**Background**

Chip makers run their deposition furnaces under vacuum, and the exhaust line often has to double back between the process tube and the trap or pump. They need a rigid J-shaped pipe that turns the line through 180 degrees, with one short and one long side. Installers fit it in clean gloves. At each service it is taken out, washed and refitted.

**Goals**

- Conductance of at least 90 l/s for air in molecular flow, port to port.
- A smooth way through, without ledges that gather powder.
- Helium leak rate under 1e-9 mbar l/s.
- Both seal faces reach the installer clean and unscratched, and are uncovered without tools.
- Mass of 6 kg at most, for one person to lift into place.

**Constraints**

- Ports: ISO-K 100 to ISO 1609, 130 mm across and 12 mm thick, with a centring recess of 102.2 x 4.5 mm. Claws hook into a groove in the back, 115 to 125 mm across and 2 mm deep. A loose bolting collar hangs on a 3 mm wire ring half sunk in the middle of the rim. Seal faces Ra 0.8 µm or finer.
- Port axes 330 mm apart and faces 374 mm apart lengthwise, each within 3 mm. Both ports face the same way, parallel within 0.5 degrees.
- A frame leaves 220 mm from the short port's face to the back of the turn.
- 1e-7 mbar to 1 bar absolute inside; collapse pressure at least 4 bar.
- The line carries its own weight, but a bellows at either port can put 1,000 N of thrust on the pipe.
- -10 to 150 °C; nitrogen, ammonia, silane residues and powder.
- 150 a year, at a middling price. The maker is a general vacuum-equipment shop with machining, sheet and tube work, welding and leak testing, and suppliers for castings, mouldings, seals, stock and surface treatment.

# The design

**What the line asks of the pipe**

The ports are settled by the standard and by the line. What is left is the way between them, and three loads act on it:

- Air pressure, 1 bar from outside.
- Bellows thrust. 1,000 N at one port acts 330 mm from the other port's axis, so the fixed end sees 330 Nm.
- Heat to 150 °C, where 304L yields at roughly 130 MPa.

**Getting round the corner in 220 mm**

1. *Two quarter bends, joined in the middle of the turn.* A single 180 degree bend needs a centre-line radius of 165 to hit the port spacing. With half the tube (50.8) and 12.85 for the short end and flange, it comes to 229 from port face to back, over the limit. Two bends of 133.35 radius with a straight between them come to 133.35 + 50.8 + 12.85 = 197.

2. *Two pieces of tube.* Both bends in one tube would leave 63.5 of straight between them, and the bender's clamp die wants about 200. Bought weld elbows of 152.4 radius would fit the room, but they need a 25 mm ring between them and a separate long leg: at least three butt welds in the vacuum wall. Bending our own leaves one.

3. *Radius 133.35 with 31.75 of straight at each side of the butt weld.* Together they give the spacing: 2 x (133.35 + 31.75) = 330.2. The straight gives a line-up clamp round tube to hold. A radius of 152.4 would thin the wall less, but leave only 12.7 for the clamp.

**Bore, wall and metal**

4. *Tube of 101.6 outside, 97.4 bore.* The gas path is 882 long. With an allowance of 4d/3 for the ends and as much again for the two bends, C = 12.1 d³/(l + 8d/3) = 12.1 x 9.74³/(88.2 + 26.0), about 98 l/s. This formula can read about a tenth high, so a Monte Carlo calculation of the bent path has to settle the 90 before release. A 76.2 tube with a 72 bore gives about 42.

5. *Wall 2.1.* A long tube of this section collapses at 2E/(1 - ν²) x (t/D)³, about 40 bar. Stretching over the bend takes the back down to 2.1 x 133.35/(133.35 + 50.8) = 1.5. If the whole tube were that thin, it would still hold about 14 bar. Collapse would allow less; the heavier wall is there against wrinkles in a tight bend. A 3 mm wall would bring the pipe to about 7.3 kg.

6. *304L for tube and flanges.* It stands the exhaust and the washing, and its low carbon keeps the weld zones resistant to corrosion. 316L would pay for resistance to chlorides, which this exhaust does not bring. Like grades weld together simply.

**Joining tube to flange without trapping gas**

7. *A socket in the flange's back.* It is 101.9 across and 5.5 deep, so it centres a tube end sized to 101.6. A neck for butt welding would make the flange a longer turning and leave centring to the fixture alone. The elbow's short straight, 6.35, keeps all of the socketed length out of the bend.

8. *Seal inside, stitch outside.* The socket and the recess leave a lip 12 - 5.5 - 4.5 = 2.0 thick, close to the tube's wall, so both edges melt evenly. The lip has the tube's bore, so there is no step. One unbroken TIG weld inside, at least 1.5 deep, shuts the crevice off from the vacuum. Outside go six stitches of 2 x 15. A full outside weld would seal a pocket of air behind the inner one and hide a leak from the helium test.

9. *Strength of that joint.* Taken by the inner weld alone, 330 Nm and 1,000 N give 330,000/(π x 49.45²) + 1,000/(2π x 49.45), about 46 N per mm of weld, or 31 MPa. The lip is the weaker place: 46 x 1.5/(2²/6) is about 104 MPa in bending. The stitches relieve both.

10. *Strength of the bend.* The tube's section modulus is about 16,000 mm³, so 330 Nm gives 21 MPa in straight tube. A tight bend also ovalises. The piping factor for collapse in bending, 1.3/h^(2/3) with h = tR/r² = 0.11, is about 5.6 and makes it 115 MPa. That is close to yield at 150 °C, and it takes the wall as even. With 1.5 all round, the same sum gives about 200, well over yield. But that factor keeps a reserve: the plastic limit of a bend, 0.94 h^(2/3) x 4r²t x yield, is about 590 Nm at 2.1 and still 340 at 1.5 all round. Only the back gets that thin; the sides, where ovalising bends the wall hardest, stay near 2.1. So the turn should hold 330 Nm, but ovality and the vacuum lower its limit, and a bent pipe has to prove it at 150 °C.

**Protecting the seal faces**

11. *A push-on LDPE cap on each port, bought, 130 x 44.* A moulding tool makes no sense at 300 a year. The cap's floor covers the seal face. The skirt runs from 131.5 at its mouth, which starts freely over the rim, to 129.7 at its floor, which grips. Four lugs reach 0.8 into the rim groove that the bolting collar needs anyway. It is meant to pull off by hand. A single cap, on the long port that sticks out furthest, would leave the short port's face with only the bag against scratches. On the short port the skirt reaches back over the bend. At its mouth the tube has come 5.5 nearer on the inside of the turn, which still leaves about 9 of room.

**Making it, 150 a year**

- *Both elbows:* annealed tube, draw-bent over a ball mandrel with wiper die and boost. One radius means one set of dies. Blanks are 200 + 209 + 200 = 609 and 380 + 209 + 200 = 789. The long leg serves as a grip and stays on; the other grips are sawn back, which wastes 530 of tube a pipe. Flange ends are sized round; butt ends must be square and meet without a gap.
- *Flanges, 300 a year:* hollow bar, so the bore is not cut from solid. Back, socket, rim and claw groove are turned first. Seal face and recess are turned last, in one chucking with a fine feed, which keeps them true to each other and the tool marks concentric. The rim's edges and the mouths of recess and socket are broken by 0.5.
- *Caps, 300 a year:* bought.

**Order of welding and finishing**

1. Degrease everything.
2. Lay both elbows flat on the fixture's table, so that the turn has no twist. Tack them in the line-up clamp, purge with argon and weld right through.
3. Seat the flanges on the tube ends against upright plates that hold them by their recesses. The plates, not the sockets, set the faces parallel.
4. Stitch outside, take the pipe out of the fixture, then weld inside through each mouth with a heat sink on the seal face.
5. Dress the butt weld flush and polish the tube, with the seal faces covered. Pickle, electropolish, rinse and dry. Both ends are open, so the bore drains; the narrow socket gaps between the stitches hold liquid and must be flushed and dried with care, here and at every wash in service.
6. Measure the ports and test with helium.
7. Push on both caps and bag the pipe.

**Check against the brief**

| Target | Verdict |
|---|---|
| Conductance 90 l/s | Not shown yet: about 98, too close for the formula used; to be calculated by Monte Carlo |
| Smooth way through | Met as drawn between the ports: 97.4 bore in tube and lips, weld beads to be inspected. Missed at the ports, where the standard recess steps out to 102.2 and can hold powder |
| Leak under 1e-9 mbar l/s | To be tested on every pipe |
| Faces protected, opened without tools | Covered at both ports by a cap on each; the pull by hand and the caps' hold in hot transport are to be tested |
| Mass 6 kg | Met: 5.5 kg with both caps on |
| ISO-K 100 sizes | Met as drawn: 130 x 12, recess 102.2 x 4.5, claw groove 115 to 125 and 2 deep, rim groove of 1.5 radius for the 3 mm wire |
| Seal faces Ra 0.8 | To be measured |
| Axes 330, faces 374, within 3 | Met as drawn: 330.2 and 373.65; welded pipes to be measured |
| Parallel within 0.5 degrees | To be measured |
| 220 to the back of the turn | Met: 197 |
| 1e-7 mbar to 1 bar absolute | To be tested at the low end |
| Collapse at 4 bar or more | Met for a round tube: about 14 even with 1.5 wall throughout. To be tested at the bends, where ovality lowers it |
| 1,000 N of thrust | To be tested on a bent pipe at 150 °C: the turn's limit is about 590 Nm against 330, less what thinning, ovality and vacuum take |
| -10 to 150 °C | Met by the steel, with FKM seals in the line and the caps off |
| Gases and powder | Met by the choice of 304L |
| Middling price | Not costed |

The tight radius is the main trade. It buys the short back and the room for the clamp, and pays with 28% thinning unless the boost pushes enough metal into the bend. Wrinkles are also a risk, so the first bend of each lot is checked for both. The recess at the ports is fixed by the standard: could the line use centring rings that fill it, down to the tube's bore?

Rings of that kind are not in the model that follows. No pipe may be released until a first one has held the thrust at 150 °C.

design.py (build123d, millimetres) builds the pieces and their assembly, and ends with product, the parts list, where each made piece names the folder of its shop programs. Its other words: bodies: what moves as one, the first standing still; joins: how the copies of a body hold; joints: a tree, each at 0 in the pose drawn; holds_by: the pair that keeps a setting, or hand, or load; flexible: thin and springy; stops: copies that meet at the end of a range; order: each copy with the way it comes from, and how far; show: about six seconds of the product at work; stands: false if it is held, hung or bolted down; mounted: what a wall, door or bench holds; comes_out: pulls right out; part_of: the larger machine; yearly: how many are made in a year; spec: the ratings, loads, sizes and flows of such a product.

FILE: design.py
"""J-shaped vacuum elbow of 4 inch stainless tube with two ISO-K 100 flanges, each under its shipping cap."""
from build123d import *


# Tube
STEEL = "stainless steel 304L"
TUBE_D = 101.6
WALL = 2.1
BORE = TUBE_D - 2 * WALL
BEND_R = 5.25 * IN  # bending thins the outer wall to about 1.5; drawn even and round
BEND_ANGLE = 90
SHORT_LEG = 0.25 * IN  # straight end, sized round, longer than the socket is deep
LONG_LEG = 380
TANGENT = 1.25 * IN  # straight on each side of the one butt weld, for the line-up clamp

# Flange: ISO-K 100 to ISO 1609
FLANGE_D = 130
FLANGE_T = 12
RECESS_D = 102.2  # takes the lip of an ISO 100 centring ring
RECESS_DEPTH = 4.5
RIM_GROOVE_R = 1.5  # takes the retaining ring of a loose ISO-F 100 collar
CLAW_INNER_D = 115  # groove in the back for ISO-K claw clamps
CLAW_OUTER_D = 125
CLAW_DEPTH = 2
SOCKET_D = TUBE_D + 0.3  # centres the sized end of a 4 inch tube
SOCKET_DEPTH = 5.5  # leaves a square weld lip about as thick as the tube's wall
CHAMFER = 0.5

# Cap
CAP_L = 44
CAP_WALL = 1.5
CAP_MOUTH_D = FLANGE_D + 1.5  # lead-in
CAP_ROOT_D = FLANGE_D - 0.3  # bore at the floor, drawn free: the skirt stretches to grip the rim
CAP_LUGS = 4
CAP_LUG_ARC = 10
CAP_CATCH = 0.8  # how far a lug reaches into the rim groove
CAP_EDGE_R = 2
CAP_PULL = 70

# Places: the legs run toward +x from the elbows' centres at x = 0
AXIS_Z = CAP_MOUTH_D / 2 + CAP_WALL
LEG_Y = TANGENT + BEND_R
FACE_RISE = FLANGE_T - SOCKET_DEPTH
SHORT_FACE = (SHORT_LEG + FACE_RISE, -LEG_Y, AXIS_Z)
LONG_FACE = (LONG_LEG + FACE_RISE, LEG_Y, AXIS_Z)


def bent_tube(leg):
    """A quarter turn about z: the leg comes from -y to the +x axis, and the butt weld's end looks to -x."""
    with BuildPart() as tube:
        with BuildLine():
            lead = Line((BEND_R, -leg), (BEND_R, 0))
            bend = JernArc(lead @ 1, lead % 1, BEND_R, BEND_ANGLE)
            Line(bend @ 1, bend @ 1 + (bend % 1) * TANGENT)
        with BuildSketch(Plane(lead @ 0, z_dir=lead % 0)):
            Circle(TUBE_D / 2)
            Circle(BORE / 2, mode=Mode.SUBTRACT)
        sweep()
    return tube.part


def make_elbow():
    return bent_tube(SHORT_LEG)


def make_long_elbow():
    return bent_tube(LONG_LEG)


def make_flange():
    """The seal face lies on z = 0 and looks up; the tube enters from below."""
    back = Plane.XY.offset(-FLANGE_T)
    with BuildPart() as flange:
        with BuildSketch(back):
            Circle(FLANGE_D / 2)
            Circle(BORE / 2, mode=Mode.SUBTRACT)
        extrude(amount=FLANGE_T)
        # Centring recess and tube socket
        with BuildSketch():
            Circle(RECESS_D / 2)
        extrude(amount=-RECESS_DEPTH, mode=Mode.SUBTRACT)
        with BuildSketch(back):
            Circle(SOCKET_D / 2)
        extrude(amount=SOCKET_DEPTH, mode=Mode.SUBTRACT)
        levels = flange.edges().filter_by(GeomType.CIRCLE).group_by(Axis.Z)
        chamfer(levels[0] + levels[-1], CHAMFER)
        # Claw groove
        with BuildSketch(back):
            Circle(CLAW_OUTER_D / 2)
            Circle(CLAW_INNER_D / 2, mode=Mode.SUBTRACT)
        extrude(amount=CLAW_DEPTH, mode=Mode.SUBTRACT)
        # Rim groove
        with Locations((0, 0, -FLANGE_T / 2)):
            Torus(FLANGE_D / 2, RIM_GROOVE_R, mode=Mode.SUBTRACT)
    return flange.part


def make_flange_cap():
    """Its floor lies on the seal face at z = 0; the soft skirt gives over the rim until its lugs find the groove."""
    root, mouth, end = CAP_ROOT_D / 2, CAP_MOUTH_D / 2, CAP_WALL - CAP_L
    rim, groove = FLANGE_D / 2, -FLANGE_T / 2
    with BuildPart() as cap:
        with BuildSketch(Plane.XZ):
            Polygon((0, 0), (root, 0), (mouth, end), (mouth + CAP_WALL, end),
                    (root + CAP_WALL, CAP_WALL), (0, CAP_WALL), align=None)
        revolve(axis=Axis.Z)
        fillet(cap.edges().filter_by(GeomType.CIRCLE).sort_by(Axis.Z)[-1], CAP_EDGE_R)
        # Lugs: a ramp on and a ramp off, which rest on the groove's two edges
        with BuildSketch(Plane.XZ):
            Polygon((rim - CAP_CATCH, groove), (rim + CAP_CATCH, groove - 2 * RIM_GROOVE_R),
                    (rim + CAP_CATCH, groove + 2 * RIM_GROOVE_R), align=None)
        lug = revolve(axis=Axis.Z, revolution_arc=CAP_LUG_ARC, mode=Mode.PRIVATE)
        with PolarLocations(0, CAP_LUGS):
            add(lug)
    return cap.part


if __name__ == "__main__":
    flange = make_flange()
    cap = make_flange_cap()
    assembly = Compound(children=[
        Location((0, -TANGENT, AXIS_Z), (180, 0, 90)) * make_elbow(),  # Elbow-1
        Location((0, TANGENT, AXIS_Z), (0, 0, 90)) * make_long_elbow(),  # Long elbow-1
        Location(SHORT_FACE, (0, 90, 0)) * flange,  # Flange-1
        Location(LONG_FACE, (0, 90, 0)) * flange,  # Flange-2
        Location(LONG_FACE, (0, 90, 0)) * cap,  # Flange cap-1
        Location(SHORT_FACE, (0, 90, 0)) * cap,  # Flange cap-2
    ])

WELDMENT = ["Flange-1", "Elbow-1", "Long elbow-1", "Flange-2"]

product = {
    "name": "J-shaped vacuum elbow, ISO-K 100",
    "yearly": 150,
    "part_of": "pumping line of a semiconductor furnace",
    "stands": False,
    "mounted": ["Flange-1", "Flange-2"],  # in use, uncapped, by the line's own centring rings and claw clamps
    "pieces": {
        "Elbow": {"folder": "elbow", "material": STEEL, "finish": "polished stainless"},
        "Long elbow": {"folder": "long_elbow", "material": STEEL, "finish": "polished stainless"},
        "Flange": {"folder": "flange", "material": STEEL, "finish": "polished stainless"},
        "Flange cap": {"bought": "push-on protective cap 130 x 44, LDPE", "material": "LDPE",
                       "finish": "#d2302c plastic", "grams": 45, "flexible": True},
    },
    "bodies": {"pipe": WELDMENT, "cap": ["Flange cap-1"], "short_cap": ["Flange cap-2"]},
    "joins": [
        # TIG butt weld, right through the wall, over an argon purge, then dressed flush and polished.
        # It is tacked in a line-up clamp, with both elbows held flat on the fixture's table against twist
        ["Elbow-1", "Long elbow-1", "weld"],
        # The fixture's upright plates hold the flanges by their recesses: places within 1, parallel within 0.5 degrees.
        # Outside, six stitches of 2 x 15 each take the line's moments and leave the socket open to the air
        # Inside, one unbroken TIG weld fuses lip and tube 1.5 deep at least; its bead is left off
        ["Flange-1", "Elbow-1", "weld"],
        ["Flange-2", "Long elbow-1", "weld"],
    ],
    # Each shipping cap snaps into its flange's rim groove, and is pulled right off before the pipe is fitted
    "joints": [{"name": "uncap", "type": "slide", "on": "pipe", "moves": "cap", "at": LONG_FACE, "axis": [1, 0, 0],
                "range": [0, CAP_PULL], "comes_out": True, "holds_by": ["Flange cap-1", "Flange-2"]},
               {"name": "uncap_short", "type": "slide", "on": "pipe", "moves": "short_cap", "at": SHORT_FACE,
                "axis": [1, 0, 0], "range": [0, CAP_PULL], "comes_out": True,
                "holds_by": ["Flange cap-2", "Flange-1"]}],
    "stops": [{"joint": "uncap", "at": 0, "between": ["Flange cap-1", "Flange-2"]},
              {"joint": "uncap_short", "at": 0, "between": ["Flange cap-2", "Flange-1"]}],
    "order": [
        {"put": ["Long elbow-1"]},
        {"put": ["Elbow-1"], "from": [0, -1, 0], "travel": 30},
        {"put": ["Flange-1", "Flange-2"], "from": [1, 0, 0], "travel": 30},
        {"put": ["Flange cap-1", "Flange cap-2"], "from": [1, 0, 0], "travel": CAP_PULL},
    ],
    "show": [{"move": {"uncap": CAP_PULL, "uncap_short": CAP_PULL}, "seconds": 3},
             {"move": {"uncap": 0, "uncap_short": 0}, "seconds": 3}],
    "spec": {
        "mates": [["Flange-1", "ISO-K100 flange", SHORT_FACE, [1, 0, 0]],
                  ["Flange-2", "ISO-K100 flange", LONG_FACE, [1, 0, 0]]],
        "vacuum": WELDMENT,
        "wetted": WELDMENT,
        "meets": ["N2", "NH3", "SiH4"],
        "mbar": 1e-7,
        "bar": 1,  # absolute: it is not rated for overpressure
        "bake_c": 150,  # this and the range hold with FKM seals and the caps off
        "range_c": [-10, 150],
        "size": [572, 465, 135],
        "grams": 5460,
        "flows": [{"of": "vacuum", "bar": -1, "in": [LONG_LEG, LEG_Y, AXIS_Z], "out": [0, -LEG_Y, AXIS_Z],
                   "open": {"uncap": CAP_PULL, "uncap_short": CAP_PULL}, "bore": 97}],
    },
}
